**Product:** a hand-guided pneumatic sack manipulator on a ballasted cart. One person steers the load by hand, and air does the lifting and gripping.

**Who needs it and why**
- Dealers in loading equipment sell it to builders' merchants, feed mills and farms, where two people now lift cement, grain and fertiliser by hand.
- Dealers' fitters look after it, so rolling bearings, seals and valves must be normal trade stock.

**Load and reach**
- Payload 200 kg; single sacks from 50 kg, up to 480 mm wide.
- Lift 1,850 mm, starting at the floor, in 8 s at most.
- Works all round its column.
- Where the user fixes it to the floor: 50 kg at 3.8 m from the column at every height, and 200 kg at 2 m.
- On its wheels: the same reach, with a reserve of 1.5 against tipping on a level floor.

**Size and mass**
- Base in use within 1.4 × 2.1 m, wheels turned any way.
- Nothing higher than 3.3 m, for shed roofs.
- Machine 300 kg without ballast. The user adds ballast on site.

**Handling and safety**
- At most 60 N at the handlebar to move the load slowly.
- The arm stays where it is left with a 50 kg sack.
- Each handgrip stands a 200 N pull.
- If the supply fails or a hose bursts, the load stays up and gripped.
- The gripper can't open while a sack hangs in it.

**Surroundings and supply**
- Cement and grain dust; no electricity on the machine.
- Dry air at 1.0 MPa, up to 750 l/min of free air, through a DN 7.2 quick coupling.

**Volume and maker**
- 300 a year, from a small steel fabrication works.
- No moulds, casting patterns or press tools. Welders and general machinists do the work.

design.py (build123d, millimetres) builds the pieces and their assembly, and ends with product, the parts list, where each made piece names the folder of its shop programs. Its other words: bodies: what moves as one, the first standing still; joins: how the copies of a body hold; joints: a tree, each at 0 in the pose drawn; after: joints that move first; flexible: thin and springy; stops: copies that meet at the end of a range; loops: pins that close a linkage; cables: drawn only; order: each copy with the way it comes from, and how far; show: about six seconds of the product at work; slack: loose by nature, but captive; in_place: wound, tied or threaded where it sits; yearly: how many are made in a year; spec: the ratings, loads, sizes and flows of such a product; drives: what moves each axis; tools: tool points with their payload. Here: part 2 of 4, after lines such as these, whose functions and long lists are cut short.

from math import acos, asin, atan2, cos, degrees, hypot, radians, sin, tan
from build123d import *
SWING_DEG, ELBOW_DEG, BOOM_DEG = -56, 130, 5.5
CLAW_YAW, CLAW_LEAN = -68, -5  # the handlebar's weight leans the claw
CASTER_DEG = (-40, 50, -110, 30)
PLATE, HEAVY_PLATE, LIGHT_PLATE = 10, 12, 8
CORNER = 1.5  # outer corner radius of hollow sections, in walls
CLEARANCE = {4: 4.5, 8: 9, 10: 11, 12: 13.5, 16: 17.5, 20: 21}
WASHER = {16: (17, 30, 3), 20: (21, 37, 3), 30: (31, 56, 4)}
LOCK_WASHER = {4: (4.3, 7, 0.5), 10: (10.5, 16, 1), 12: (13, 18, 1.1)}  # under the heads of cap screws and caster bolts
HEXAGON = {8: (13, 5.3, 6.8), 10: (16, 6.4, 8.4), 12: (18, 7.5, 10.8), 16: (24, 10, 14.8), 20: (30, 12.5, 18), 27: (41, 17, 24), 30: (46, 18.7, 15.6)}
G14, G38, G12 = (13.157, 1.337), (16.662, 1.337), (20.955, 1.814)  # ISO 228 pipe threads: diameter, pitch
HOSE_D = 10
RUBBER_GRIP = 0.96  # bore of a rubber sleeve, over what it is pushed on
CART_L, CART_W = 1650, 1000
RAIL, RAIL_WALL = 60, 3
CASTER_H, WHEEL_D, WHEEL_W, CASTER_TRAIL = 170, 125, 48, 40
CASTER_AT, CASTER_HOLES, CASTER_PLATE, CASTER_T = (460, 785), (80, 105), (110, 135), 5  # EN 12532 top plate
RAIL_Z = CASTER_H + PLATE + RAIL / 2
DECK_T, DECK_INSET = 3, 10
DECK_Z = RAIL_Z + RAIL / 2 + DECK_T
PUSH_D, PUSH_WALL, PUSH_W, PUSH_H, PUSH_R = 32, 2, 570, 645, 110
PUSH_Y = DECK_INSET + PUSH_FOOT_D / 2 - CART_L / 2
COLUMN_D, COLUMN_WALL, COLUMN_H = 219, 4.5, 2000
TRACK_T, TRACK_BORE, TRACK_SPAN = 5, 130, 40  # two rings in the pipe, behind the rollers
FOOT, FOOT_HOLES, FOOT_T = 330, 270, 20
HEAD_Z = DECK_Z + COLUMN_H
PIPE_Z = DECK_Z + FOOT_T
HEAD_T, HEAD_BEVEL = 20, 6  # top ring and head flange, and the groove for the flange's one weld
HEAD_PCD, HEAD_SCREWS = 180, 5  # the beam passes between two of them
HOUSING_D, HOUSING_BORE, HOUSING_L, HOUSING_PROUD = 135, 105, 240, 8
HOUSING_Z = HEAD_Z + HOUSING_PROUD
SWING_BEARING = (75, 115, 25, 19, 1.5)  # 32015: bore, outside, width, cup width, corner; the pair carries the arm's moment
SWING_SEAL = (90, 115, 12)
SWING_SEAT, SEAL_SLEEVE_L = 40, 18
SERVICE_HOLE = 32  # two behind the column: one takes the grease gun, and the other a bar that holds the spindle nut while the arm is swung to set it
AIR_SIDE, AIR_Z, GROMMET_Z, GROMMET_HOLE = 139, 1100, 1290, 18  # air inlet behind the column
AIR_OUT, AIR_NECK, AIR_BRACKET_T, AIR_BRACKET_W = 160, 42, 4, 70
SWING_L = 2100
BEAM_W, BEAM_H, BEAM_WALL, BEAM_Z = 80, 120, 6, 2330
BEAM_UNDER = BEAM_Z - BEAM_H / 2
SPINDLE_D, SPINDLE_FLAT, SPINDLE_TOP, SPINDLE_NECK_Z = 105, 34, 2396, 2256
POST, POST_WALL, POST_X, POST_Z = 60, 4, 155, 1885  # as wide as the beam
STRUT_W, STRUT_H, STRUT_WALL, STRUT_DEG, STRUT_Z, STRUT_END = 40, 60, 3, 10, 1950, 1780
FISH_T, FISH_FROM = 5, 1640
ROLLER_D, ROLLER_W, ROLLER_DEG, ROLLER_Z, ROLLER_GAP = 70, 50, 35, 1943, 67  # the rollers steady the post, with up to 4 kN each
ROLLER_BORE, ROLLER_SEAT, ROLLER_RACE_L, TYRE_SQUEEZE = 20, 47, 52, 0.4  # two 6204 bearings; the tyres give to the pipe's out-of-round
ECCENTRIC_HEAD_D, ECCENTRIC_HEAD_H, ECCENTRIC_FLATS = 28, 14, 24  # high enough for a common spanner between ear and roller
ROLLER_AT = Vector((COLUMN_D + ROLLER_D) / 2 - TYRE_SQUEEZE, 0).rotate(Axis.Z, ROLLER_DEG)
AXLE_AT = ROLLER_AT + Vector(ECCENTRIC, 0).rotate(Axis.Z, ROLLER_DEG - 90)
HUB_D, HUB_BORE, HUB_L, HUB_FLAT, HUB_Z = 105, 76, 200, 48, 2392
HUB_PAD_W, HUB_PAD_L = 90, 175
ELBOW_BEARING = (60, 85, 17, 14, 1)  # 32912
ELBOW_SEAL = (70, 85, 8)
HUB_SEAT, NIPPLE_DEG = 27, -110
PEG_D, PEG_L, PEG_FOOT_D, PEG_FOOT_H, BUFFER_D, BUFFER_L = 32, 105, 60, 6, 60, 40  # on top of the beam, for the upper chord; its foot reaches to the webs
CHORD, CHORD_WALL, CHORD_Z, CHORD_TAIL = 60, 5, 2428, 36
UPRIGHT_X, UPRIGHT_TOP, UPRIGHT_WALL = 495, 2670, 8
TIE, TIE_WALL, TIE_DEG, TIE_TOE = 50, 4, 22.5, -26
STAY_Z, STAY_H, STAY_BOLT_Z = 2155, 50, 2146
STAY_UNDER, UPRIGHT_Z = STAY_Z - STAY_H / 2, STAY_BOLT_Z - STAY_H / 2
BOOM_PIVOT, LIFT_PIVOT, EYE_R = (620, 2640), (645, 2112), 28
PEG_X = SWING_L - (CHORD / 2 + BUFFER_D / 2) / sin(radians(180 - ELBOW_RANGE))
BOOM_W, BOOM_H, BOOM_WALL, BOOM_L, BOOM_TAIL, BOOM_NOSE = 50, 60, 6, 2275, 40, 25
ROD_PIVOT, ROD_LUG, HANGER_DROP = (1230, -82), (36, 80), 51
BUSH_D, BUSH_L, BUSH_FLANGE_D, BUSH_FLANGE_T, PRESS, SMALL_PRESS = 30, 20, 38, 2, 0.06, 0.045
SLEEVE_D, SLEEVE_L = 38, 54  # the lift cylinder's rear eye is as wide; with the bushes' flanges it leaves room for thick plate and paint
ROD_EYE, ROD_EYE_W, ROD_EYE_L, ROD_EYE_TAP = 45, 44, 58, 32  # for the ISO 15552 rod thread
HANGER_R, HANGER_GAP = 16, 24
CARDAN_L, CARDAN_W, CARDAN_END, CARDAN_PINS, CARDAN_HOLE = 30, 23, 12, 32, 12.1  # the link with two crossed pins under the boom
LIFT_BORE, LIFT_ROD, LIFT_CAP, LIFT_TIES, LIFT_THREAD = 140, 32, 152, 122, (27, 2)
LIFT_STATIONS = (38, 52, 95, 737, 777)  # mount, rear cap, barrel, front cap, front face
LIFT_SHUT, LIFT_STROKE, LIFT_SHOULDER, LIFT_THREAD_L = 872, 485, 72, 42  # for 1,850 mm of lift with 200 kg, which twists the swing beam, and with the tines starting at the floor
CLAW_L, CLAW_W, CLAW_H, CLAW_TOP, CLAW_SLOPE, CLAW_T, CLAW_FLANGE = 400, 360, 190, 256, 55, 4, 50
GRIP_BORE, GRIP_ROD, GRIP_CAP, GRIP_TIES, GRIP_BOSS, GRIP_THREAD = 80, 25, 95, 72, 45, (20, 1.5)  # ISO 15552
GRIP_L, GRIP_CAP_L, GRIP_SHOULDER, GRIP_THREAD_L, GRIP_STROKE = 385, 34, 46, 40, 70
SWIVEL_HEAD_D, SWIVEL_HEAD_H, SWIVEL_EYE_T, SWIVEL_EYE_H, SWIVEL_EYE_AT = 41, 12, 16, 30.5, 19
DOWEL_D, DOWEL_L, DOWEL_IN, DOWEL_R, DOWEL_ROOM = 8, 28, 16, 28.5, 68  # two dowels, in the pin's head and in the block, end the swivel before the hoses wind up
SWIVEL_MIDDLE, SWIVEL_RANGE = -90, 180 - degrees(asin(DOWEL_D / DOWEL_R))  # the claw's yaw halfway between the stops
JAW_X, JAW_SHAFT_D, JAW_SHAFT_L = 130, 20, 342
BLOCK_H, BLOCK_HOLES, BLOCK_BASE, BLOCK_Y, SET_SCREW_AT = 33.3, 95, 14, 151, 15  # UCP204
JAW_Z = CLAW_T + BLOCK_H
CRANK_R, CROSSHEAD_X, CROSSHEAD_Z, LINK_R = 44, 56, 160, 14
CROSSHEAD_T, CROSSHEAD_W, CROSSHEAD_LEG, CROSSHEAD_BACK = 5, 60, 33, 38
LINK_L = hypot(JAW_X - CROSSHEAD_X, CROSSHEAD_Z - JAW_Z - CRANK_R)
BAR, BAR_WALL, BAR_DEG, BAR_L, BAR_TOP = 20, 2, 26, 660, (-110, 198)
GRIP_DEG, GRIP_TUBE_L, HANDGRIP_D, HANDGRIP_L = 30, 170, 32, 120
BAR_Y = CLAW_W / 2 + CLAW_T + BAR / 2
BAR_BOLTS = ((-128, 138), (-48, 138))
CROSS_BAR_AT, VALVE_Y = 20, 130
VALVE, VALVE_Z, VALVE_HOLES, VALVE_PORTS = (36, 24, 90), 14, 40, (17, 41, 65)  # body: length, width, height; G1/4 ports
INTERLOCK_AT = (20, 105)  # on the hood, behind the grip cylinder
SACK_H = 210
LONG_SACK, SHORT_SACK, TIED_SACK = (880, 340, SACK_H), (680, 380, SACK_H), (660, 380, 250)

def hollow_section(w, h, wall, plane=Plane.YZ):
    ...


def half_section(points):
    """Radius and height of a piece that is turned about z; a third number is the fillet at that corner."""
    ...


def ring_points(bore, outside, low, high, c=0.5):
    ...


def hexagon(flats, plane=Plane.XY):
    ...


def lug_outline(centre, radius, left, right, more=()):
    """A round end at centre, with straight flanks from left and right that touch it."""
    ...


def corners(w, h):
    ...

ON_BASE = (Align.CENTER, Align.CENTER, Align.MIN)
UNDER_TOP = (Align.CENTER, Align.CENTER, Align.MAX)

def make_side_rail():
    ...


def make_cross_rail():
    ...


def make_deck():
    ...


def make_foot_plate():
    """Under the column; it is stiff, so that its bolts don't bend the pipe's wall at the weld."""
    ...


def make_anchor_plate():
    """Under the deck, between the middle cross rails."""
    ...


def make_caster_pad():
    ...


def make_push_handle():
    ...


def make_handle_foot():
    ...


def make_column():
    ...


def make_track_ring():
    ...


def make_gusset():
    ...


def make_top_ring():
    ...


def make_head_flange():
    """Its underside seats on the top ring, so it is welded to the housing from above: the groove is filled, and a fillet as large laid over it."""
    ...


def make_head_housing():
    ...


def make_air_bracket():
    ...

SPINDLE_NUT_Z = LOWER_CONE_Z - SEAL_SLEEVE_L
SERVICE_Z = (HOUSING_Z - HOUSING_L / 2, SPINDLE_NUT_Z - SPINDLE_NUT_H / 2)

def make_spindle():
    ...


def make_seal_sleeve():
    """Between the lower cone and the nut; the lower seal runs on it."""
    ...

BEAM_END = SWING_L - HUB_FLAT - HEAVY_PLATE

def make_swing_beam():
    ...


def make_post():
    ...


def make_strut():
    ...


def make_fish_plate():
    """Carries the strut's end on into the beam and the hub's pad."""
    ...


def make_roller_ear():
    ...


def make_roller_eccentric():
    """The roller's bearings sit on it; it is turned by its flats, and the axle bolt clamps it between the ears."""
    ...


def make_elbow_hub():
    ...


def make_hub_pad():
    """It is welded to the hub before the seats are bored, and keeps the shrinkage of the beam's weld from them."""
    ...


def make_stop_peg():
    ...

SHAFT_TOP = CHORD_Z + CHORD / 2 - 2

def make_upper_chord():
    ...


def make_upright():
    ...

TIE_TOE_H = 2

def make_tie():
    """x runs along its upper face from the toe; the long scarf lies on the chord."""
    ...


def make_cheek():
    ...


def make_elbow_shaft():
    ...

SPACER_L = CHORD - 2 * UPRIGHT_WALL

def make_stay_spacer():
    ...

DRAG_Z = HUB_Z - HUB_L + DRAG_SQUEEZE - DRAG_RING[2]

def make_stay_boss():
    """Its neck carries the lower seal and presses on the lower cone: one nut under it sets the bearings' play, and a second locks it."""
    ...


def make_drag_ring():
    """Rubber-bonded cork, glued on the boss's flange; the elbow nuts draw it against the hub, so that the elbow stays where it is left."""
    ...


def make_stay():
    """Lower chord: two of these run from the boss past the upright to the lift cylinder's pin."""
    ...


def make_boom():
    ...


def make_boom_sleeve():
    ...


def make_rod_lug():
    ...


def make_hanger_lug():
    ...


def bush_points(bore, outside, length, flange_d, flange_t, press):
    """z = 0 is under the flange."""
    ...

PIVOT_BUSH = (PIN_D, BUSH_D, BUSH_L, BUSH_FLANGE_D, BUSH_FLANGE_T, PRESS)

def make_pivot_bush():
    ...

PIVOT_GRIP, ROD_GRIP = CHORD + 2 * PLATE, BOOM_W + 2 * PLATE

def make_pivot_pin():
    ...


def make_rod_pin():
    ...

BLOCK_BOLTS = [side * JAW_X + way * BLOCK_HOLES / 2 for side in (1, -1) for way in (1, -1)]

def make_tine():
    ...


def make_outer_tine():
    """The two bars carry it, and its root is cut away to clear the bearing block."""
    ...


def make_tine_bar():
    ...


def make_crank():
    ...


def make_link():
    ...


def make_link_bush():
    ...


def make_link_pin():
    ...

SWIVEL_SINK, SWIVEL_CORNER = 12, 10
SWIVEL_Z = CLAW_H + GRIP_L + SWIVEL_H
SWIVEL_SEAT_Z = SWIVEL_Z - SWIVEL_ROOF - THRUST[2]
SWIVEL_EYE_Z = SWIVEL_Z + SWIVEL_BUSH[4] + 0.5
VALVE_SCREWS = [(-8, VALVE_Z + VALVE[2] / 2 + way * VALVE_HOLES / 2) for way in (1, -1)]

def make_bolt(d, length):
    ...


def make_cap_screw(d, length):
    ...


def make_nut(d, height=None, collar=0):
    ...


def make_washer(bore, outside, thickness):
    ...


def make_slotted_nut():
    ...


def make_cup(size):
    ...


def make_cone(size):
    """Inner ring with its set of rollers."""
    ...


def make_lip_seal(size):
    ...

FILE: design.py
def make_bearing_block():
    """UCP204 housing; its axis is y."""
    with BuildPart() as block:
        with BuildSketch(Plane.XY.offset(-BLOCK_H)):
            RectangleRounded(127, 38, 10)
        extrude(amount=BLOCK_BASE)
        extrude(Plane.XZ * lug_outline((0, 0), 31, (34, BLOCK_BASE - BLOCK_H - 1), (-34, BLOCK_BASE - BLOCK_H - 1)), 11, both=True)
        revolve(Rot(-90, 0, 0) * half_section([(0, -12), (15.02, -12), (15.02, -5), (19.02, -5), (19.02, 5), (15.02, 5), (15.02, 12), (0, 12)]), Axis.Y, mode=Mode.SUBTRACT)
        with Locations((BLOCK_HOLES / 2, 0), (-BLOCK_HOLES / 2, 0)):
            Hole(12 / 2)
    return block.part


def make_bearing_insert():
    with BuildPart() as ring:
        revolve(half_section([(JAW_SHAFT_D / 2, -13), (15, -13), (15, -4.98), (19, -4.98), (19, 4.98), (15, 4.98), (15, 19), (JAW_SHAFT_D / 2, 19)]), Axis.Z)
        with Locations(Plane.YZ.offset(15) * Pos(0, SET_SCREW_AT)):
            Hole(6 / 2, 10)
    return ring.part


def make_set_screw():
    with BuildPart() as screw:
        Cylinder(6 / 2, 6, align=UNDER_TOP)
        extrude(hexagon(3), -3, mode=Mode.SUBTRACT)
    return screw.part


def race_points(play):
    """Outside of a roller's two inner rings and the spacer between them."""
    ring, collar, end = 14.3 + play, 16 + play, ROLLER_RACE_L / 2
    return [(ring, -end), (ring, -10 - play), (collar, -10 - play), (collar, 10 + play), (ring, 10 + play), (ring, end)]


def make_roller():
    """Tyre, steel centre and the bearings' outer rings."""
    with BuildPart() as roller:
        Cylinder(ROLLER_D / 2, ROLLER_W)
        chamfer(roller.edges().filter_by(GeomType.CIRCLE), 2)
        with Locations(Plane.XY.offset(ROLLER_W / 2), Plane.YX.offset(ROLLER_W / 2)):
            Hole(ROLLER_SEAT / 2, 1.5)
        revolve(half_section([(0, -ROLLER_RACE_L / 2), *race_points(0.02), (0, ROLLER_RACE_L / 2)]), Axis.Z, mode=Mode.SUBTRACT)
    return roller.part


def make_roller_race():
    with BuildPart() as race:
        revolve(half_section([(ROLLER_BORE / 2, -ROLLER_RACE_L / 2), *race_points(0), (ROLLER_BORE / 2, ROLLER_RACE_L / 2)]), Axis.Z)
    return race.part


def make_caster_plate():
    """Top face at z = 0, with the upper race and the kingpin."""
    with BuildPart() as plate:
        with BuildSketch():
            RectangleRounded(*CASTER_PLATE, 12)
            with Locations(*corners(*CASTER_HOLES)):
                Circle(CLEARANCE[10] / 2, mode=Mode.SUBTRACT)
        extrude(amount=-CASTER_T)
        revolve(half_section([(0, -1), (41, -1), (41, -12), (38, -16), (10, -16), (10, -28.05), (19, -28.05), (19, -36), (0, -36)]), Axis.Z)
    return plate.part


AXLE_Z = WHEEL_D / 2 - CASTER_H


def make_caster_fork():
    """With its axle and brake pedal; the wheel trails toward -x."""
    axle, half = (-CASTER_TRAIL, AXLE_Z), WHEEL_W / 2 + 3
    with BuildPart() as fork:
        with BuildSketch(Plane.XY.offset(-16)):
            Circle(41)
            with Locations((-4, 0)):
                Rectangle(60, 2 * half + 10)
        extrude(amount=-12)
        Hole(10.03)
        for y in (half + 5, -half):
            extrude(Plane.XZ.offset(-y) * lug_outline(axle, 17, (-34, -28), (26, -28)), 5, dir=(0, -1, 0))
        with Locations(Plane.XZ * Pos(axle)):
            Cylinder(10, 2 * half + 2)
        extrude(hexagon(18, Plane.XZ * Pos(axle)), half + 13, both=True)
        with BuildSketch(Plane.XZ):
            Polygon((-34, -20), (-34, -27), (-50, -39), (-86, -48), (-112, -72), (-132, -78), (-131, -73), (-115, -68), (-89, -43), (-52, -34), align=None)
        extrude(amount=20, both=True)
        with Locations(Plane.XZ * Pos(axle)):
            Cylinder(10.4, 2 * half)
    return fork.part


def make_caster_wheel():
    r, w = WHEEL_D / 2, WHEEL_W / 2
    side = [(10.43, w + 2.9), (20, w + 2.9), (24, 12), (r - 18, 12), (r - 14, w), (r - 5, w), (r, w - 6)]
    with BuildPart() as wheel:
        revolve(half_section([*side, *[(x, -z) for x, z in reversed(side)]]), Axis.Z)
    return wheel.part


def make_tube_plug(w, h, wall, depth=12, ribs=0.06):
    with BuildPart() as plug:
        with BuildSketch():
            RectangleRounded(w, h, CORNER * wall)
        extrude(amount=3)
        extrude(hollow_section(w - 2 * wall + ribs, h - 2 * wall + ribs, max(2, wall / 3), Plane.XY), -depth)
    return plug.part


def make_sleeve(bore, outside, length):
    with BuildPart() as sleeve:
        revolve(half_section(ring_points(bore, outside, 0, length)), Axis.Z)
    return sleeve.part


def make_handgrip():
    with BuildPart() as grip:
        Cylinder(HANDGRIP_D / 2, HANDGRIP_L + 4, align=ON_BASE)
        fillet(grip.edges().filter_by(GeomType.CIRCLE), 4)
        Cylinder(RUBBER_GRIP * BAR / 2, HANDGRIP_L, align=ON_BASE, mode=Mode.SUBTRACT)
    return grip.part


def make_grease_nipple():
    with BuildPart() as nipple:
        extrude(hexagon(7), 3)
        revolve(half_section([(0.8, -5.5), (3, -5.5), (3, 3), (2.2, 5), (3.2, 8), (2, 10), (0.8, 10)]), Axis.Z)
    return nipple.part


# Air cylinders; z runs from the rear cap toward the rod
def cap_outline(size, z):
    with BuildSketch(Plane.XY.offset(z)) as outline:
        RectangleRounded(size, size, size / 12)
    return outline.sketch


def end_cap(bore, size, ties, tie_d, outer, inner, port, rod=0, boss=0, mount=False):
    """A cap from its outer to its inner face, with spigot, cushion pocket, port (toward +x) and tie-rod holes."""
    way, middle = (1 if inner > outer else -1), (outer + inner) / 2
    with BuildPart() as cap:
        extrude(cap_outline(size, min(outer, inner)), abs(inner - outer))
        with Locations((0, 0, inner + way)):
            Cylinder(bore / 2, 2)
        if boss:
            with Locations((0, 0, outer - way * 10)):
                Cylinder(boss / 2, 20)
            Hole(rod / 2 + 0.3, 1000)
            with Locations((0, 0, outer - way * 20)):
                Hole(rod / 2 + 2, 32)  # for the guide bush
            with Locations((0, 0, outer - way * 14)):
                Cylinder(rod / 2 + 5, 8, mode=Mode.SUBTRACT)  # groove for the rod seal
        if mount:
            extrude(cap_outline(size - 4, LIFT_STATIONS[0]), outer - LIFT_STATIONS[0])
            extrude(Plane.YZ * lug_outline((0, 0), 27, (-38, outer - 4), (38, outer - 4)), SLEEVE_L / 2, both=True)
            with Locations(Plane.YZ):
                Hole(BUSH_D / 2, size)
        with Locations((0, 0, (middle + inner) / 2 - way * 2)):
            Cylinder(bore / 5.5, abs(inner - middle) + 8, mode=Mode.SUBTRACT)
        with Locations(Plane.YZ.offset(size / 2) * Pos(0, middle)):
            CounterBoreHole(5, port[0] / 2, 14, size / 2)
        with Locations(*[(x, y, middle) for x, y in corners(ties, ties)]):
            Cylinder(tie_d / 2, abs(inner - outer), mode=Mode.SUBTRACT)
    return cap.part


def barrel(bore, start, end):
    with BuildPart() as tube:
        with BuildSketch(Plane.XY.offset(start)):
            Circle(bore / 2 + 3.5)
            Circle(bore / 2, mode=Mode.SUBTRACT)
        extrude(amount=end - start)
    return tube.part


def make_tie_rod(d, length):
    with BuildPart() as rod:
        Cylinder(d / 2, length, align=ON_BASE)
    return rod.part


PISTON_L, TIE_ROD_IN = 40, 14
LIFT_TIE_L, GRIP_TIE_L = LIFT_STATIONS[3] - LIFT_STATIONS[2] + 2 * TIE_ROD_IN, GRIP_L - 2 * GRIP_CAP_L + 2 * TIE_ROD_IN


def piston_rod(bore, rod, thread, thread_l, length, stop, stop_d):
    """z = 0 is the back of the piston; a stop tube on the rod ends the stroke and spreads its bearings."""
    r = bore / 2 - 0.3
    grooves = [p for z, w, deep in ((4, 6, 5), (15, 10, 2), (30, 6, 5)) for p in ((r, z), (r - deep, z), (r - deep, z + w), (r, z + w))]
    with BuildPart() as piston:
        revolve(half_section([(0, 0), (r, 0), *grooves, (r, PISTON_L), (stop_d / 2, PISTON_L), (stop_d / 2, stop), (rod / 2, stop), (rod / 2, length), (thread[0] / 2, length),
                              (thread[0] / 2, length + thread_l), (0, length + thread_l)]), Axis.Z)
    return piston.part


def make_piston_seal(bore):
    with BuildPart() as seal:
        revolve(half_section(ring_points(bore - 10.6, bore, 4, 10, 1)), Axis.Z)
    return seal.part


def make_guide_bush(rod):
    """z = 0 is the nose of the front cap, as for the rod seal."""
    with BuildPart() as bush:
        revolve(half_section(ring_points(rod + 0.04, rod + 4, -32, -10, 0.3)), Axis.Z)
    return bush.part


def make_rod_seal(rod):
    with BuildPart() as seal:
        revolve(half_section([(rod / 2, -10), (rod / 2 + 5, -10), (rod / 2 + 5, -2), (rod / 2 + 2, -2), (rod / 2 + 2, 0), (rod / 2, 2)]), Axis.Z)
    return seal.part


def make_wear_band(bore):
    with BuildPart() as band:
        revolve(half_section(ring_points(bore - 4.6, bore - 0.04, 15, 25, 0.3)), Axis.Z)
    return band.part


def make_lift_rear_cap():
    return end_cap(LIFT_BORE, LIFT_CAP, LIFT_TIES, 12, LIFT_STATIONS[1], LIFT_STATIONS[2], G12, mount=True)


def make_lift_eye_bush():
    with BuildPart() as bush:
        revolve(half_section(bush_points(*PIVOT_BUSH[:-1], 0)), Axis.Z)
    return bush.part


def make_lift_front_cap():
    return end_cap(LIFT_BORE, LIFT_CAP, LIFT_TIES, 12, LIFT_STATIONS[4], LIFT_STATIONS[3], G12, LIFT_ROD, 60)


def make_lift_barrel():
    return barrel(LIFT_BORE, *LIFT_STATIONS[2:4])


LIFT_PISTON_Z = LIFT_STATIONS[2] + 2


def make_lift_rod():
    """Its stop tube is a closed drum that fills the bore, so that the air ahead of it brakes a boom that has lost its load."""
    return piston_rod(LIFT_BORE, LIFT_ROD, LIFT_THREAD, LIFT_THREAD_L, LIFT_SHUT - LIFT_SHOULDER - LIFT_PISTON_Z, LIFT_STATIONS[3] - 2 - LIFT_PISTON_Z - LIFT_STROKE, LIFT_BORE - 4)


def make_grip_rear_cap():
    return end_cap(GRIP_BORE, GRIP_CAP, GRIP_TIES, 10, 0, GRIP_CAP_L, G38)


def make_grip_front_cap():
    return end_cap(GRIP_BORE, GRIP_CAP, GRIP_TIES, 10, GRIP_L, GRIP_L - GRIP_CAP_L, G38, GRIP_ROD, GRIP_BOSS)


def make_grip_barrel():
    return barrel(GRIP_BORE, GRIP_CAP_L, GRIP_L - GRIP_CAP_L)


GRIP_PISTON_Z = GRIP_CAP_L + 2


def make_grip_rod():
    return piston_rod(GRIP_BORE, GRIP_ROD, GRIP_THREAD, GRIP_THREAD_L, GRIP_L + GRIP_SHOULDER - GRIP_PISTON_Z, GRIP_L - 2 * GRIP_PISTON_Z - GRIP_STROKE - 2, GRIP_ROD + 10)


# Air fittings; z = 0 is the face that seals, and the thread points to -z
PORT_THREAD_L, FITTING_L, LONG_FITTING_L, ELBOW_H, ELBOW_REACH, PILOT_H, STEM_L = 9, 24, 46, 20, 30, 42, 34


def make_straight_fitting(port, flats, length=FITTING_L, knob=0):
    """With a knob it has a needle throttle."""
    with BuildPart() as fitting:
        extrude(hexagon(flats), 8)
        if knob:
            with Locations(Plane.ZY * Pos(length / 2 - 3, 0)):
                Cylinder(5, knob, align=ON_BASE)
        Cylinder(8.3, length - 3, align=ON_BASE)
        Cylinder(7, length, align=ON_BASE)
        Cylinder(port[0] / 2, PORT_THREAD_L, align=UNDER_TOP)
        with Locations((0, 0, length)):
            CounterBoreHole(4, HOSE_D / 2, 16)
    return fitting.part


def make_elbow_fitting(port, flats, knob=0, sockets=(ELBOW_H,)):
    """The hose leaves toward +x; a knob sets the valve in it, and a second socket takes a pilot hose."""
    top = sockets[-1] + 10
    with BuildPart() as fitting:
        extrude(hexagon(flats), 8)
        Cylinder(9.5, top, align=ON_BASE)
        Cylinder(port[0] / 2, PORT_THREAD_L, align=UNDER_TOP)
        if knob:
            Cylinder(6, top + knob, align=ON_BASE)
        with Locations(*[Plane.YZ * Pos(0, z) for z in sockets]):
            Cylinder(8.3, ELBOW_REACH, align=ON_BASE)
        with Locations(*[Plane.YZ.offset(ELBOW_REACH) * Pos(0, z) for z in sockets]):
            CounterBoreHole(3.5, HOSE_D / 2, 16, ELBOW_REACH)
        with Locations(Plane.YX.offset(PORT_THREAD_L)):
            Hole(4, PORT_THREAD_L + ELBOW_H + 4.5)
    return fitting.part


def stem_points(play):
    """Outside of the rotary union's stem, where it runs in the elbow."""
    return [(6 + play, -PORT_THREAD_L - 1), (6 + play, -play), (7.5 + play, -play), (7.5 + play, 6 + play)]


def make_rotary_union():
    """The half that turns with the spindle; unscrewed, it lifts out with its stem and the end of the hose."""
    seat = stem_points(0.02)
    with BuildPart() as union:
        add(make_elbow_fitting(G12, 24))
        revolve(half_section([(0, seat[0][1]), *seat, (0, seat[-1][1])]), Axis.Z, mode=Mode.SUBTRACT)
    return union.part


def make_union_stem():
    """The half that stands still with the hose."""
    seat = stem_points(0)
    with BuildPart() as stem:
        revolve(half_section([(0, -STEM_L), (7, -STEM_L), (7, 3 - STEM_L), (8.3, 3 - STEM_L), (8.3, seat[0][1]), *seat, (0, seat[-1][1])]), Axis.Z)
        with Locations(Plane.YX.offset(STEM_L)):
            CounterBoreHole(4, HOSE_D / 2, 16)
    return stem.part


def make_silencer(port, flats, needle=0):
    with BuildPart() as silencer:
        extrude(hexagon(flats), 5)
        if needle:
            Cylinder(3, 20 + needle, align=ON_BASE)
        Cone(port[0] / 2, port[0] / 3, 20, align=ON_BASE)
        Cylinder(port[0] / 2, PORT_THREAD_L, align=UNDER_TOP)
        with Locations(Plane.YX.offset(PORT_THREAD_L)):
            Hole(3.5, 24)
    return silencer.part


Y_HALF, Y_SPREAD = 22, 8.5


def make_y_piece():
    with BuildPart() as piece:
        Cylinder(8.3, Y_HALF, align=ON_BASE)
        with BuildSketch(Plane.XY.offset(2)):
            SlotCenterToCenter(2 * Y_SPREAD, 17)
        extrude(amount=-Y_HALF - 2)
        with Locations((0, 0, Y_HALF), *[Plane.YX.offset(Y_HALF) * Pos(0, side * Y_SPREAD) for side in (1, -1)]):
            CounterBoreHole(3.5, HOSE_D / 2, 16, Y_HALF - 2)
        Box(2 * Y_SPREAD + 8, 8, 7, align=UNDER_TOP, mode=Mode.SUBTRACT)
        Cylinder(3.5, 8, mode=Mode.SUBTRACT)
    return piece.part


def make_y_fitting():
    """Two sockets, side by side along y, swivel on one G1/4 stud."""
    fork = LONG_FITTING_L - Y_HALF
    with BuildPart() as fitting:
        extrude(hexagon(17), 8)
        Cylinder(8.3, fork, align=ON_BASE)
        Cylinder(G14[0] / 2, PORT_THREAD_L, align=UNDER_TOP)
        with BuildSketch(Plane.XY.offset(fork - 2)):
            SlotCenterToCenter(2 * Y_SPREAD, 17, rotation=90)
        extrude(amount=Y_HALF + 2)
        with Locations(*[(0, side * Y_SPREAD, LONG_FITTING_L) for side in (1, -1)]):
            CounterBoreHole(3.5, HOSE_D / 2, 16, Y_HALF - 2)
        with Locations((0, 0, fork + 1)):
            Box(8, 2 * Y_SPREAD + 8, 3, align=ON_BASE, mode=Mode.SUBTRACT)
            Cylinder(3.5, fork + 1 + PORT_THREAD_L, align=UNDER_TOP, mode=Mode.SUBTRACT)
    return fitting.part


LEVER_AT = (-VALVE[0] / 2 - 10, 18)


def make_valve(count, lever=True):
    """Its ports face +x and its exhaust is on top; toward -x it has a lever's yoke, or the knob that sets its pilot pressure."""
    length, width, height = VALVE
    with BuildPart() as valve:
        Box(length, width, height, align=ON_BASE)
        chamfer(valve.edges().filter_by(Axis.Z), 1.5)
        if lever:
            with Locations((LEVER_AT[0] + 2, 0, LEVER_AT[1])):
                Box(18, 18, 20)
                Box(24, 8.1, 20, mode=Mode.SUBTRACT)
            with Locations(Plane.XZ * Pos(LEVER_AT)):
                Cylinder(2.5, 18)
        else:
            with Locations(Plane.ZY.offset(length / 2) * Pos(VALVE_PORTS[-1], 0)):
                Cylinder(8, 12, align=ON_BASE)
        with Locations(*[Plane.YZ.offset(length / 2) * Pos(0, z) for z in VALVE_PORTS[:count]]):
            CounterBoreHole(4, G14[0] / 2, 11, 20)
        with Locations((0, 0, height)):
            Hole(G14[0] / 2, 11)
        with Locations(*[Plane.XZ * Pos(x, z - VALVE_Z) for x, z in VALVE_SCREWS]):
            Hole(CLEARANCE[4] / 2)
    return valve.part


def make_valve_lever():
    with BuildPart() as lever:
        with Locations(Plane.XZ):
            Cylinder(7, 8)
        revolve(half_section([(0, 4), (3, 4), (3, 42), (5, 42), (7, 68), (5, 72), (0, 72)]), Axis.Z)
        with Locations(Plane.XZ):
            Hole(2.53)
    return lever.part


AIR_PORT_Z, AIR_INLET, AIR_OUTLET = -28, -72, 27


def make_air_unit():
    """Shut-off valve, filter and regulator in one block; z = 0 is its panel face, air runs toward +y, and the gauge looks along +x."""
    with BuildPart() as unit:
        with Locations((0, (AIR_INLET + AIR_OUTLET) / 2, 0)):
            Box(53, AIR_OUTLET - AIR_INLET, 56, align=UNDER_TOP)
        chamfer(unit.edges().filter_by(Axis.Z), 4)
        revolve(half_section([(0, 0), (AIR_NECK / 2, 0), (AIR_NECK / 2, 16), (19, 16), (19, 58), (16, 62), (0, 62)]), Axis.Z)
        revolve(half_section([(0, -56), (23, -56), (23, -135), (14, -150), (5, -150), (5, -165), (0, -165)]), Axis.Z)
        with Locations(Plane.YZ.offset(26.5) * Pos(0, AIR_PORT_Z)):
            Cylinder(21, 22, align=ON_BASE)
        with Locations((0, -54, 0)):
            Cylinder(14, 14, align=ON_BASE)
            Box(44, 10, 30, align=ON_BASE)
        with Locations(Plane.XZ.offset(-AIR_INLET) * Pos(0, AIR_PORT_Z), Plane.ZX.offset(AIR_OUTLET) * Pos(AIR_PORT_Z, 0)):
            CounterBoreHole(4, G14[0] / 2, 11, 52)
    return unit.part


def make_panel_nut():
    with BuildPart() as nut:
        extrude(hexagon(50), 8)
        Hole(AIR_NECK / 2)
    return nut.part


def make_inlet_plug():
    with BuildPart() as plug:
        extrude(hexagon(17), 7)
        revolve(half_section([(0, -PORT_THREAD_L), (G14[0] / 2, -PORT_THREAD_L), (G14[0] / 2, 0), (6, 7), (6, 14), (4.7, 16), (6, 18), (6, 21), (5, 22), (5, 27), (0, 27)]), Axis.Z)
        Hole(3.6)
    return plug.part


def make_grommet(hole, bore):
    """For a hole in the column; without a bore it is a blanking plug."""
    r, b, inside = hole / 2, bore / 2, COLUMN_D / 2 - COLUMN_WALL
    t = COLUMN_D / 2 - inside * cos(asin((r + 2) / inside)) + 0.1
    with BuildPart() as grommet:
        revolve(half_section([(b, 3), (r + 3, 3), (r + 3, 0), (r, 0), (r, -t), (r + 2, -t), (r, -t - 3), (b, -t - 3)]), Axis.Z)
    return grommet.part


def make_hose_tie(w, h, radius, hoses):
    """A band round a tube that lies along x, and round the hoses at these places of its section."""
    def outline(grown):
        rounds = [(Vector(p), radius + grown) for p in corners(w - 2 * radius, h - 2 * radius)] + [(Vector(p), HOSE_D / 2 + 0.4 + grown) for p in hoses]
        ways = [Vector(1, 0).rotate(Axis.Z, 15 * k) for k in range(24)]
        reach = [max(centre.dot(way) + r for centre, r in rounds) for way in ways]
        points = []
        for k in range(24):
            a, b, p, q = ways[k - 1], ways[k], reach[k - 1], reach[k]
            point = Vector(p * b.Y - q * a.Y, q * a.X - p * b.X) / sin(radians(15))
            if not points or (point - points[-1]).length > 0.01:
                points.append(point)
        return points

    with BuildPart() as tie:
        with BuildSketch(Plane.YZ):
            Polygon(*outline(1.3), align=None)
            Polygon(*outline(0), align=None, mode=Mode.SUBTRACT)
        extrude(amount=3, both=True)
    return tie.part


# Ballast sacks; each lies along x, flattened by its weight
def make_sack(length, width, height, tied=False):
    """Sections: place along the sack, width and height, as fractions."""
    rows = [(-0.5, 0.8, 0.1), (-0.47, 0.88, 0.62), (-0.39, 0.95, 1.06), (-0.22, 1, 1.28), (0, 1, 1.32), (0.2, 1, 1.28)]
    rows += [(0.33, 0.93, 1.1), (0.42, 0.68, 0.8), (0.46, 0.16, 0.2)] if tied else [(0.39, 0.95, 1.06), (0.47, 0.88, 0.62), (0.5, 0.8, 0.1)]
    belly = Plane(Plane.YZ * Pos(0, 0.4 * height))
    with BuildPart() as sack:
        for x, w, h in rows:
            with BuildSketch(belly.offset(x * length)):
                Ellipse(w * width / 2, h * height / 2)
        loft()
        Box(2 * length, 2 * width, height, align=ON_BASE, mode=Mode.INTERSECT)
        if tied:
            with Locations(belly.offset(0.45 * length)):
                Cone(14, 42, 55, align=ON_BASE)
    return sack.part


# Where the links stand
def boom_point(x, z, angle):
    a = radians(angle)
    return BOOM_PIVOT[0] + x * cos(a) - z * sin(a), BOOM_PIVOT[1] + x * sin(a) + z * cos(a)


def lift_line(angle):
    """Length and slope of the lift cylinder, pin to pin, at that boom angle."""
    x, z = boom_point(*ROD_PIVOT, angle)
    return hypot(x - LIFT_PIVOT[0], z - LIFT_PIVOT[1]), degrees(atan2(z - LIFT_PIVOT[1], x - LIFT_PIVOT[0]))


def boom_drop(stroke):
    """Degrees that the boom sinks when the lift rod goes in by so much."""
    a, b = hypot(*ROD_PIVOT), hypot(LIFT_PIVOT[0] - BOOM_PIVOT[0], LIFT_PIVOT[1] - BOOM_PIVOT[1])
    before, after = [degrees(acos((a * a + b * b - c * c) / (2 * a * b))) for c in (LIFT_L, LIFT_L - stroke)]
    return before - after


LIFT_L, LIFT_DEG = lift_line(BOOM_DEG)
LIFT_OUT = LIFT_L - LIFT_SHUT
PITCH_DEG, ROLL_DEG = CLAW_LEAN * cos(radians(CLAW_YAW)), -CLAW_LEAN * sin(radians(CLAW_YAW))
LINK_DEG = degrees(atan2(CROSSHEAD_Z - JAW_Z - CRANK_R, JAW_X - CROSSHEAD_X))
STAND, FLIP, ALONG_X = Rot(90, 0, 0), Rot(180, 0, 0), Rot(0, 90, 0)
TO_Y = {1: Rot(-90, 0, 0), -1: Rot(90, 0, 0)}
SIDES = (1, -1)

SWING = Rot(0, 0, SWING_DEG)
ELBOW = SWING * Pos(SWING_L, 0, 0)
FRAME = ELBOW * Rot(0, 0, ELBOW_DEG)
BOOM_AT = FRAME * Pos(BOOM_PIVOT[0], 0, BOOM_PIVOT[1]) * Rot(0, -BOOM_DEG, 0)
LIFT_BASE = FRAME * Pos(LIFT_PIVOT[0], 0, LIFT_PIVOT[1])
LIFT = LIFT_BASE * Rot(0, -LIFT_DEG, 0) * ALONG_X * Rot(0, 0, 90)
ROD_AT = BOOM_AT * Pos(ROD_PIVOT[0], 0, ROD_PIVOT[1])
EYE_AT = ROD_AT * Rot(0, BOOM_DEG - LIFT_DEG, 0)
TIP = BOOM_AT * Pos(BOOM_L, 0, -HANGER_DROP)
CARDAN = TIP * Rot(0, BOOM_DEG + PITCH_DEG, 0)
CROSS_PIN = CARDAN * Pos(0, 0, -CARDAN_PINS) * Rot(0, 0, 90)
HANGER = CARDAN * Pos(0, 0, -CARDAN_PINS) * Rot(ROLL_DEG, 0, 0) * Pos(0, 0, -SWIVEL_EYE_AT)
CLAW = HANGER * Rot(0, 0, CLAW_YAW) * Pos(0, 0, -SWIVEL_EYE_Z)
CARDAN_SCREWS = [(TIP, HANGER_GAP + 2 * LIGHT_PLATE), (CROSS_PIN, CARDAN_L)]
GRIP = CLAW * Pos(0, 0, CLAW_H + GRIP_L) * Rot(0, 180, 0)
HALVES = [CLAW, CLAW * Rot(0, 0, 180)]
JAWS = [half * Pos(JAW_X, 0, JAW_Z) for half in HALVES]
LINKS = [half * Pos(CROSSHEAD_X, 0, CROSSHEAD_Z) * Rot(0, LINK_DEG, 0) for half in HALVES]
LINK_PINS = [link * Pos(x, 0, 0) for link in LINKS for x in (0, LINK_L)]
WEB_Z = CROSSHEAD_Z - CROSSHEAD_LEG
HANDLE = CLAW * Pos(BAR_TOP[0], 0, BAR_TOP[1]) * Rot(0, -BAR_DEG, 0) * Pos(-BAR_L, 0, 0)
GRIPS = [HANDLE * Pos(0, side * BAR_Y, 0) * Rot(0, -90 - GRIP_DEG, 0) for side in SIDES]
VALVE_MOUNTS = [*[(HANDLE * Pos(CROSS_BAR_AT, side * VALVE_Y, 0), side) for side in SIDES], (CLAW * Pos(*INTERLOCK_AT, CLAW_H - BAR / 2) * Rot(0, 0, 180), -1)]
VALVES = [mount * Pos(0, 0, VALVE_Z) for mount, _ in VALVE_MOUNTS]
CASTERS = [Pos(x, y, CASTER_H) for x, y in corners(2 * CASTER_AT[0], 2 * CASTER_AT[1])]
FORKS = [caster * Rot(0, 0, angle) for caster, angle in zip(CASTERS, CASTER_DEG)]
WHEELS = [fork * Pos(-CASTER_TRAIL, 0, AXLE_Z) * STAND for fork in FORKS]
TRACK_Z = ROLLER_Z - (ROLLER_GAP - ROLLER_RACE_L) / 2
ROLLERS = [SWING * Pos(ROLLER_AT.X, side * ROLLER_AT.Y, TRACK_Z) for side in SIDES]
AXLES = [SWING * Pos(AXLE_AT.X, side * AXLE_AT.Y, ROLLER_Z) for side in SIDES]
PEG = SWING * Pos(PEG_X, 0, BEAM_Z + BEAM_H / 2 + PEG_FOOT_H)
HEAD_SEATS = [SWING * Rot(0, 0, 360 * (k + 0.5) / HEAD_SCREWS) * Pos(HEAD_PCD / 2, 0, HEAD_Z) for k in range(HEAD_SCREWS)]
SWIVEL_SEATS = [CLAW * Pos(x, y, SWIVEL_Z - SWIVEL_SINK) for x, y in corners(GRIP_TIES, GRIP_TIES)]
SWIVEL_PIN = HANGER * Rot(0, 0, SWIVEL_MIDDLE + 180) * Pos(0, 0, SWIVEL_SEAT_Z - SWIVEL_EYE_Z) * FLIP
DOWELS = [SWIVEL_PIN * Pos(SWIVEL_HEAD_D / 2 - DOWEL_IN, 0, SWIVEL_HEAD_H / 2) * ALONG_X, CLAW * Pos(DOWEL_R, 0, SWIVEL_SEAT_Z + DOWEL_IN) * FLIP]
SWIVEL_ENDS = [SWIVEL_MIDDLE - CLAW_YAW - side * SWIVEL_RANGE for side in SIDES]
CYLINDER_SEATS = [CLAW * Pos(x, y, CLAW_H - CLAW_T - LIGHT_PLATE) * FLIP for x, y in corners(GRIP_TIES, GRIP_TIES)]
AIR = Rot(0, 0, AIR_SIDE) * Pos(AIR_OUT, 0, AIR_Z)
SACKS = [Pos(x, y, DECK_Z + layer * SACK_H) * Rot(0, 0, angle) for x, y, layer, angle in (
    (340, -325, 0, 90), (-175, -575, 0, 0), (180, 440, 0, 0), (-355, -40, 0, 90), (-65, -510, 1, 18), (-355, 55, 1, 95), (180, 400, 1, -84))]
TIE_AT = FRAME * Pos(TIE_TOE, 0, CHORD_Z + CHORD / 2 + TIE_TOE_H) * Rot(0, -TIE_DEG, 0)
SERVICE_HOLES = [Rot(0, 0, AIR_SIDE) * Pos(COLUMN_D / 2, 0, z) * ALONG_X for z in SERVICE_Z]
NIPPLES = [ELBOW * Rot(0, 0, NIPPLE_DEG) * Pos(HUB_D / 2, 0, HUB_Z - HUB_L / 2) * ALONG_X, SERVICE_HOLES[0] * Pos(0, 0, (HOUSING_D - COLUMN_D) / 2)]
SWING_CUPS = [Pos(0, 0, HOUSING_Z - SWING_SEAT), Pos(0, 0, HOUSING_Z - HOUSING_L + SWING_SEAT) * FLIP]
ELBOW_CUPS = [ELBOW * Pos(0, 0, HUB_Z - HUB_SEAT), ELBOW * Pos(0, 0, HUB_Z - HUB_L + HUB_SEAT) * FLIP]
# The upper seals have their lips outward, so that air and spent grease leave above the upper bearings
SWING_SEALS = [Pos(0, 0, z) * FLIP for z in (HOUSING_Z, HOUSING_Z - HOUSING_L + SWING_SEAL[2])]
ELBOW_SEALS = [ELBOW * Pos(0, 0, z) * FLIP for z in (HUB_Z, HUB_Z - HUB_L + ELBOW_SEAL[2])]
FOOT_BOLTS = [Pos(x, y, PIPE_Z) for x, y in corners(FOOT_HOLES, FOOT_HOLES)]
FOOT_GRIP = FOOT_T + DECK_T + HEAVY_PLATE
CASTER_BOLTS = [caster * Pos(x, y, -CASTER_T) * FLIP for caster in CASTERS for x, y in corners(*CASTER_HOLES)]
STAY_BOLT = FRAME * Pos(UPRIGHT_X, 0, STAY_BOLT_Z)
PINS = [(BOOM_AT, PIVOT_GRIP), (LIFT_BASE, PIVOT_GRIP), (ROD_AT, ROD_GRIP)]
LIFT_PISTON, GRIP_PISTON = LIFT * Pos(0, 0, LIFT_PISTON_Z + LIFT_OUT), GRIP * Pos(0, 0, GRIP_PISTON_Z)
LIFT_PORTS = [LIFT * Pos(LIFT_CAP / 2, 0, (a + b) / 2) * ALONG_X for a, b in (LIFT_STATIONS[1:3], LIFT_STATIONS[3:])]
GRIP_PORTS = [GRIP * Pos(GRIP_CAP / 2, 0, z) * ALONG_X * Rot(0, 0, turn) for z, turn in ((GRIP_CAP_L / 2, 180), (GRIP_L - GRIP_CAP_L / 2, 0))]
VALVE_FITTINGS = [valve * Pos(VALVE[0] / 2, 0, z) * ALONG_X for valve, count in zip(VALVES, (3, 2, 3)) for z in VALVE_PORTS[:count]]
LEVERS = [valve * Pos(LEVER_AT[0], 0, LEVER_AT[1]) * Rot(0, -110, 0) for valve in VALVES[:2]]
OUTLET, INLET = AIR * Pos(0, AIR_OUTLET, AIR_PORT_Z) * TO_Y[1], AIR * Pos(0, AIR_INLET, AIR_PORT_Z) * TO_Y[-1]
GROMMET = Rot(0, 0, AIR_SIDE) * Pos(COLUMN_D / 2, 0, GROMMET_Z) * ALONG_X
UNION = SWING * Pos(0, 0, SPINDLE_TOP)
Y_PIECE = CLAW * Pos(-400, -40, 470) * Rot(0, -CLAW_LEAN, 0) * Rot(0, 0, 90)
BLOCK_FEET = [half * Pos(x, side * BLOCK_Y, 0) for half in HALVES for side in SIDES for x in BLOCK_BOLTS[:2]]

HANDLE_BOLTS = [(CLAW * Pos(x, 0, z), side) for side in SIDES for x, z in BAR_BOLTS]
STOP_Z = CLAW_H - GRIP_SHOULDER - GRIP_THREAD_L - GRIP_STROKE

# Hoses lie on the tubes, and are tied on at these places
LIE = HOSE_D / 2 + 0.4
ON_BEAM, ON_BOOM, BESIDE_BOOM = (0, BEAM_H / 2 + LIE), (0, BOOM_H / 2 + LIE), (BOOM_W / 2 + LIE, 0)
ON_TIE, BESIDE_TIE = (0, TIE / 2 + LIE), (TIE / 2 + LIE, 0)
ON_BAR = [(0, BAR / 2 + (2 * k + 1) * LIE) for k in range(3)]
BEAM_TIES, TIE_TIE, ROOT_TIES, TIP_TIES, BAR_TIE = (300, 950, 1600), 470, (330, 950), (1400, 1880, 2130), 400


def standing(place, y, thickness):
    """A plate that stands in the xz plane of place, centred on y."""
    return place * Pos(0, y + thickness / 2, 0) * STAND


def across(place, y):
    """At y, with z pointing away from the middle plane."""
    return place * Pos(0, y, 0) * TO_Y[1 if y > 0 else -1]


VALVE_SEATS = [across(mount * Pos(x, 0, z), side * VALVE[1] / 2) for mount, side in VALVE_MOUNTS for x, z in VALVE_SCREWS]


def at(place, x=0, y=0, z=0):
    return [round(v, 4) for v in (place * Pos(x, y, z)).position]


def way(place, x=0, y=0, z=0):
    return [round(v, 6) for v in ((place * Pos(x, y, z)).position - place.position).normalized()]


def copies(name, *numbers):
    """copies("Tine", 3) is Tine-1 to Tine-3, and copies("Tine", 4, 5) is Tine-4 to Tine-5."""
    first, last = (1, *numbers)[-2:]
    return [f"{name}-{k}" for k in range(first, last + 1)]


def made(folder, finish, material="mild steel S235", *threads):
    return {"folder": folder, "material": material, "finish": finish, **({"threads": list(threads)} if threads else {})}


def bought(name, finish, material, grams, *threads):
    return {"bought": name, "finish": finish, "material": material, "grams": grams, **({"threads": list(threads)} if threads else {})}


def thread(size, start, end, male=False):
    return {"male": male, "d": size[0], "pitch": size[1], "from": list(start), "to": list(end)}


def stud(size):
    return thread(size, (0, 0, 0), (0, 0, -PORT_THREAD_L), True)


def cap_threads(size, ties, tie, outer, inner, port):
    middle = (outer + inner) / 2
    return [thread(port, (size / 2, 0, middle), (size / 2 - 14, 0, middle)), *[thread(tie, (x, y, outer), (x, y, inner)) for x, y in corners(ties, ties)]]


def tie_rod_threads(size, length):
    return thread(size, (0, 0, 0), (0, 0, TIE_ROD_IN), True), thread(size, (0, 0, length), (0, 0, length - TIE_ROD_IN), True)


def valve_threads(count):
    front, top = VALVE[0] / 2, VALVE[2]
    return [thread(G14, (0, 0, top), (0, 0, top - 11)), *[thread(G14, (front, 0, z), (front - 11, 0, z)) for z in VALVE_PORTS[:count]]]


def hinge(name, on, moves, place, axis, **more):
    return {"name": name, "type": "hinge", "on": on, "moves": moves, "at": at(place), "axis": way(place, *axis), **more}


def put(names, place, direction, travel):
    return {"put": [names] if isinstance(names, str) else names, "from": way(place, *direction), "travel": travel}


def lead(names, place, *moves):
    """The way out from its place, in straight moves."""
    return {"put": [names] if isinstance(names, str) else names, "path": [[round(v, 4) for v in (place * Pos(*move)).position - place.position] for move in moves]}


def group(name, *steps):
    return {"group": name, "steps": [{"put": steps[0]}, *steps[1:]]}


def joined(kind, first, *others):
    return [[first, other, kind] for other in others]


def hose(finish, *points):
    """Each point is body, place, position and, where it matters, direction; elsewhere the hose runs from neighbour to neighbour."""
    spots = [Vector(at(place, *position)) for _, place, position, *_ in points]
    through = []
    for k, (body, place, _, *heading) in enumerate(points):
        along = way(place, *heading[0]) if heading else list(((spots[k + 1] - spots[k]).normalized() + (spots[k] - spots[k - 1]).normalized()).normalized())
        through.append([body, list(spots[k]), along])
    return {"d": HOSE_D, "finish": finish, "through": through}


def down_the_bar(side, layer, fitting, length=FITTING_L):
    """From the top of a handle bar along it into a valve."""
    y, z = side * BAR_Y, ON_BAR[layer][1]
    return [("claw", HANDLE, (BAR_TIE + 70, y, z), BACK), ("claw", HANDLE, (BAR_TIE - 30, y, z), BACK),
            ("claw", fitting, (0, 0, length + 60), DOWN), ("claw", fitting, (0, 0, length), DOWN)]


def socket(fitting, side, heading):
    """One of the two of a Y fitting."""
    return "claw", fitting, (0, side * Y_SPREAD, LONG_FITTING_L), heading


AHEAD, BACK, LEFT, RIGHT, UP, DOWN = (1, 0, 0), (-1, 0, 0), (0, 1, 0), (0, -1, 0), (0, 0, 1), (0, 0, -1)
WORLD = Location()
RED, BLACK, ZINC, ORANGE, BLUE = "#d42a26 paint", "black paint", "zinc steel", "#f0683c plastic", "#2a6fc0 plastic"
S355, ALLOY, BRONZE = "structural steel S355", "alloy steel 42CrMo4", "phosphor bronze"  # the alloy steel is quenched and tempered as sold
CASTER = "heavy-duty braked swivel caster 125 x 48, nylon wheel, 600 kg"
LIFT_UNIT = f"tie-rod air cylinder {LIFT_BORE} x {LIFT_STROKE}, cushioned, with stop tube, short rod end, bushed rear eye and catalogue seals, 1.0 MPa"
GRIP_UNIT = "tie-rod air cylinder ISO 15552, 80 x 72, long barrel with stop tube, 1.0 MPa"
LIFT_VALVE, GRIP_VALVE = "lever valve 3/3, closed centre, spring centred, G1/4", "lever valve 5/2 with detent, G1/4"
BLOCK = "pillow block ball bearing UCP204"
ROLLER = "load wheel 70 x 50, polyurethane tyre on a steel centre, two sealed ball bearings 6204, 400 kg"
ROTARY_UNION = "ball-bearing rotary union G1/2, push-in elbow and stem for 10 mm hose"
LIFT_PARTS = ["Lift rear cap-1", *copies("Lift eye bush", 2), "Lift barrel-1", "Lift front cap-1", *copies("Lift tie rod", 4), "Lift guide bush-1", "Lift rod seal-1"]
LIFT_MOVING = ["Lift rod-1", *copies("Lift piston seal", 2), "Lift wear band-1"]
GRIP_PARTS = ["Grip rear cap-1", "Grip barrel-1", "Grip front cap-1", *copies("Grip tie rod", 4), "Grip guide bush-1", "Grip rod seal-1"]
GRIP_MOVING = ["Grip rod-1", *copies("Grip piston seal", 2), "Grip wear band-1"]
LINK_BODIES = ["front left link", "front right link", "rear left link", "rear right link"]
JAW_BODIES = ["front jaw", "rear jaw"]
LIFT_RATED, GRIP_RATED = 13800, 4500
SHOW_LOW, SHOW_HIGH = 430, 100

if __name__ == "__main__":
    side_rail, cross_rail, caster_pad, gusset = make_side_rail(), make_cross_rail(), make_caster_pad(), make_gusset()
    caster_plate, caster_fork, caster_wheel, roller_ear = make_caster_plate(), make_caster_fork(), make_caster_wheel(), make_roller_ear()
    tine, tine_bar, crank, link, link_bush, link_pin = make_tine(), make_tine_bar(), make_crank(), make_link(), make_link_bush(), make_link_pin()
    outer_tine, pivot_bush, block, insert = make_outer_tine(), make_pivot_bush(), make_bearing_block(), make_bearing_insert()
    sack, tied_sack, fitting = make_sack(*SHORT_SACK), make_sack(*TIED_SACK, tied=True), make_straight_fitting(G14, 17)
    washer, lock_washer = [{d: make_washer(*size) for d, size in sizes.items()} for sizes in (WASHER, LOCK_WASHER)]
    lock_nut = {d: make_nut(d, collar=collar) for d, collar in ((8, 2.4), (10, 3), (12, 3.6), (16, 4.8), (20, 6))}
    raised = {d: Pos(0, 0, size[2]) for d, size in LOCK_WASHER.items()}
    caster_bolt, block_bolt, head_screw = make_bolt(10, 16), make_bolt(10, 35), make_cap_screw(12, 40)
    assembly = Compound(children=[
        *[Pos(side * (CART_W - RAIL) / 2, 0, RAIL_Z) * Rot(0, 0, 90) * side_rail for side in SIDES],  # Side rail
        *[Pos(0, side * y / 2, RAIL_Z) * cross_rail for y in (CART_L - RAIL, FOOT + RAIL) for side in SIDES],  # Cross rail
        Pos(0, 0, DECK_Z - DECK_T) * make_deck(),  # Deck-1
        Pos(0, 0, DECK_Z - DECK_T - HEAVY_PLATE) * make_anchor_plate(),  # Anchor plate-1
        *[caster * caster_pad for caster in CASTERS],  # Caster pad
        *[Pos(side * PUSH_W / 2, PUSH_Y, DECK_Z) * make_handle_foot() for side in SIDES],  # Handle foot
        Pos(0, PUSH_Y, DECK_Z + LIGHT_PLATE) * make_push_handle(),  # Push handle-1
        *[across(Pos(x, 0, RAIL_Z), y) * make_tube_plug(RAIL, RAIL, RAIL_WALL) for x, y in corners(CART_W - RAIL, CART_L)],  # Rail plug
        *[caster * caster_plate for caster in CASTERS],  # Caster plate
        *[fork * caster_fork for fork in FORKS],  # Caster fork
        *[wheel * caster_wheel for wheel in WHEELS],  # Caster wheel
        *[seat * lock_washer[10] for seat in (*CASTER_BOLTS, *CYLINDER_SEATS, *SWIVEL_SEATS)],  # Lock washer M10
        *[bolt * raised[10] * caster_bolt for bolt in CASTER_BOLTS],  # Caster bolt
        SACKS[0] * make_sack(*LONG_SACK),  # Long sack-1
        *[place * sack for place in SACKS[1:4]],  # Sack
        *[place * tied_sack for place in SACKS[4:6]],  # Tied sack
        SACKS[6] * tied_sack,  # Yellow sack-1

        Pos(0, 0, DECK_Z) * make_foot_plate(),  # Foot plate-1
        Pos(0, 0, PIPE_Z) * Rot(0, 0, AIR_SIDE) * make_column(),  # Column-1
        *[standing(Rot(0, 0, 90 * k) * Pos(COLUMN_D / 2, 0, PIPE_Z), 0, PLATE) * gusset for k in range(4)],  # Gusset
        *[Pos(0, 0, TRACK_Z - (side * TRACK_SPAN + TRACK_T) / 2) * make_track_ring() for side in SIDES],  # Track ring
        SWING * Pos(0, 0, HEAD_Z - 2 * HEAD_T) * make_top_ring(),  # Top ring-1
        *[bolt * make_bolt(16, 65) for bolt in FOOT_BOLTS],  # Foot bolt
        *[bolt * Pos(0, 0, -FOOT_GRIP) * FLIP * washer[16] for bolt in FOOT_BOLTS],  # Washer M16
        *[bolt * Pos(0, 0, -FOOT_GRIP - WASHER[16][2]) * FLIP * lock_nut[16] for bolt in FOOT_BOLTS],  # Lock nut M16
        Rot(0, 0, AIR_SIDE) * Pos(0, 0, AIR_Z) * make_air_bracket(),  # Air bracket-1
        AIR * make_air_unit(),  # Air service unit-1
        AIR * Pos(0, 0, AIR_BRACKET_T) * make_panel_nut(),  # Panel nut-1
        INLET * make_inlet_plug(),  # Inlet plug-1
        OUTLET * fitting,  # Push fitting-1
        GROMMET * make_grommet(GROMMET_HOLE, HOSE_D),  # Grommet-1
        *[hole * make_grommet(SERVICE_HOLE, 0) for hole in SERVICE_HOLES],  # Service plug
        SWING * Pos(0, 0, HEAD_Z - HEAD_T) * make_head_flange(),  # Head flange-1
        Rot(0, 0, AIR_SIDE) * Pos(0, 0, HOUSING_Z) * make_head_housing(),  # Head housing-1
        *[seat * lock_washer[12] for seat in HEAD_SEATS],  # Lock washer M12
        *[seat * raised[12] * head_screw for seat in HEAD_SEATS],  # Head screw
        *[seat * make_cup(SWING_BEARING) for seat in SWING_CUPS],  # Swing cup
        *[seat * make_cone(SWING_BEARING) for seat in SWING_CUPS],  # Swing cone
        *[seat * make_lip_seal(SWING_SEAL) for seat in SWING_SEALS],  # Swing seal

        SWING * Pos(0, 0, SPINDLE_TOP) * make_spindle(),  # Spindle-1
        SWING * Pos(0, 0, SPINDLE_NUT_Z) * make_seal_sleeve(),  # Seal sleeve-1
        SWING * Pos(0, 0, SPINDLE_NUT_Z) * FLIP * make_slotted_nut(),  # Spindle nut-1
        UNION * make_rotary_union(),  # Rotary union-1
        UNION * make_union_stem(),  # Union stem-1
        SWING * Pos(SPINDLE_FLAT, 0, BEAM_Z) * make_swing_beam(),  # Swing beam-1
        SWING * Pos(POST_X, 0, POST_Z) * Rot(0, -90, 0) * make_post(),  # Post-1
        SWING * Pos(POST_X + POST / 2, 0, STRUT_Z) * Rot(0, -STRUT_DEG, 0) * make_strut(),  # Strut-1
        *[standing(SWING * Pos(FISH_FROM, 0, BEAM_UNDER), side * (STRUT_W + FISH_T) / 2, FISH_T) * make_fish_plate() for side in SIDES],  # Fish plate
        *[SWING * Pos(0, 0, ROLLER_Z) * Rot(turn, 0, 0) * Pos(0, 0, z) * roller_ear for turn in (0, 180) for z in (ROLLER_GAP / 2, -ROLLER_GAP / 2 - PLATE)],  # Roller ear
        *[roller * make_roller() for roller in ROLLERS],  # Roller
        *[roller * make_roller_race() for roller in ROLLERS],  # Roller race
        *[roller * Pos(0, 0, ROLLER_GAP - ECCENTRIC_HEAD_H - ROLLER_RACE_L / 2) * Rot(0, 0, side * (ROLLER_DEG - 90)) * make_roller_eccentric() for roller, side in zip(ROLLERS, SIDES)],  # Roller eccentric
        *[axle * Pos(0, 0, ROLLER_GAP / 2 + PLATE) * make_bolt(12, 110) for axle in AXLES],  # Roller bolt
        *[axle * FLIP * Pos(0, 0, ROLLER_GAP / 2 + PLATE) * lock_nut[12] for axle in AXLES],  # Lock nut M12
        PEG * FLIP * make_stop_peg(),  # Stop peg-1
        PEG * make_sleeve(RUBBER_GRIP * PEG_D, BUFFER_D, BUFFER_L),  # Buffer-1
        ELBOW * Pos(0, 0, HUB_Z) * make_elbow_hub(),  # Elbow hub-1
        SWING * Pos(BEAM_END, 0, HUB_Z - HUB_PAD_L / 2) * ALONG_X * make_hub_pad(),  # Hub pad-1
        *[nipple * make_grease_nipple() for nipple in NIPPLES],  # Grease nipple
        *[seat * make_cup(ELBOW_BEARING) for seat in ELBOW_CUPS],  # Elbow cup
        *[seat * make_cone(ELBOW_BEARING) for seat in ELBOW_CUPS],  # Elbow cone
        *[seat * make_lip_seal(ELBOW_SEAL) for seat in ELBOW_SEALS],  # Elbow seal
        *[SWING * Pos(x, 0, BEAM_Z) * make_hose_tie(BEAM_W, BEAM_H, CORNER * BEAM_WALL, [ON_BEAM]) for x in BEAM_TIES],  # Beam band

        FRAME * Pos(0, 0, CHORD_Z) * make_upper_chord(),  # Upper chord-1
        FRAME * Pos(UPRIGHT_X, 0, UPRIGHT_Z) * Rot(0, -90, 0) * make_upright(),  # Upright-1
        TIE_AT * make_tie(),  # Tie-1
        *[standing(BOOM_AT * Rot(0, BOOM_DEG, 0), side * (CHORD + PLATE) / 2, PLATE) * make_cheek() for side in SIDES],  # Cheek
        FRAME * Pos(0, 0, SHAFT_TOP) * make_elbow_shaft(),  # Elbow shaft-1
        standing(STAY_BOLT, 0, SPACER_L) * make_stay_spacer(),  # Stay spacer-1
        FRAME * Pos(0, 0, STAY_UNDER) * make_stay_boss(),  # Stay boss-1
        FRAME * Pos(0, 0, DRAG_Z) * make_drag_ring(),  # Drag ring-1
        *[standing(FRAME * Pos(0, 0, STAY_Z), side * (CHORD + PLATE) / 2, PLATE) * make_stay() for side in SIDES],  # Stay
        FRAME * Pos(0, 0, STAY_UNDER) * FLIP * washer[30],  # Elbow washer-1
        *[FRAME * Pos(0, 0, STAY_UNDER - WASHER[30][2] - k * HEXAGON[30][2]) * FLIP * make_nut(30) for k in range(2)],  # Elbow nut
        across(STAY_BOLT, -PIVOT_GRIP / 2) * make_bolt(16, 110),  # Stay bolt-1
        across(STAY_BOLT, PIVOT_GRIP / 2) * washer[16],  # Washer M16-5
        across(STAY_BOLT, PIVOT_GRIP / 2 + WASHER[16][2]) * lock_nut[16],  # Lock nut M16-5
        FRAME * Pos(-CHORD_TAIL, 0, CHORD_Z) * Rot(0, -90, 0) * make_tube_plug(CHORD, CHORD, CHORD_WALL),  # Frame plug-1
        FRAME * Pos(UPRIGHT_X, 0, UPRIGHT_TOP) * make_tube_plug(CHORD, CHORD, UPRIGHT_WALL),  # Upright plug-1
        TIE_AT * Pos(TIE_TIE, 0, -TIE / 2) * make_hose_tie(TIE, TIE, CORNER * TIE_WALL, [ON_TIE, BESIDE_TIE]),  # Tie band-1
        *[across(place, -grip / 2) * make_pivot_pin() for place, grip in PINS[:2]],  # Pivot pin
        across(ROD_AT, -ROD_GRIP / 2) * make_rod_pin(),  # Rod pin-1
        *[across(place, grip / 2) * washer[20] for place, grip in PINS],  # Washer M20
        *[across(place, grip / 2 + WASHER[20][2]) * lock_nut[20] for place, grip in PINS],  # Lock nut M20

        BOOM_AT * make_boom(),  # Boom-1
        standing(BOOM_AT, 0, SLEEVE_L) * make_boom_sleeve(),  # Boom sleeve-1
        *[across(place, side * width / 2) * pivot_bush for place, width in ((BOOM_AT, SLEEVE_L), (EYE_AT, ROD_EYE_W)) for side in SIDES],  # Pivot bush
        *[standing(ROD_AT, side * (BOOM_W + PLATE) / 2, PLATE) * make_rod_lug() for side in SIDES],  # Rod lug
        *[standing(TIP, side * (HANGER_GAP + LIGHT_PLATE) / 2, LIGHT_PLATE) * make_hanger_lug() for side in SIDES],  # Hanger lug
        BOOM_AT * Pos(BOOM_L + BOOM_NOSE, 0, 0) * ALONG_X * make_tube_plug(BOOM_H, BOOM_W, BOOM_WALL),  # Boom plug-1
        *[BOOM_AT * Pos(x, 0, 0) * make_hose_tie(BOOM_W, BOOM_H, CORNER * BOOM_WALL, [ON_BOOM]) for x in ROOT_TIES],  # Boom band
        *[BOOM_AT * Pos(x, 0, 0) * make_hose_tie(BOOM_W, BOOM_H, CORNER * BOOM_WALL, [ON_BOOM, BESIDE_BOOM]) for x in TIP_TIES],  # Twin band

        LIFT * make_lift_rear_cap(),  # Lift rear cap-1
        *[across(LIFT_BASE, side * SLEEVE_L / 2) * make_lift_eye_bush() for side in SIDES],  # Lift eye bush
        LIFT * make_lift_barrel(),  # Lift barrel-1
        LIFT * make_lift_front_cap(),  # Lift front cap-1
        *[LIFT * Pos(x, y, LIFT_STATIONS[2] - TIE_ROD_IN) * make_tie_rod(12, LIFT_TIE_L) for x, y in corners(LIFT_TIES, LIFT_TIES)],  # Lift tie rod
        LIFT * Pos(0, 0, LIFT_STATIONS[4] + 20) * make_guide_bush(LIFT_ROD),  # Lift guide bush-1
        LIFT * Pos(0, 0, LIFT_STATIONS[4] + 20) * make_rod_seal(LIFT_ROD),  # Lift rod seal-1
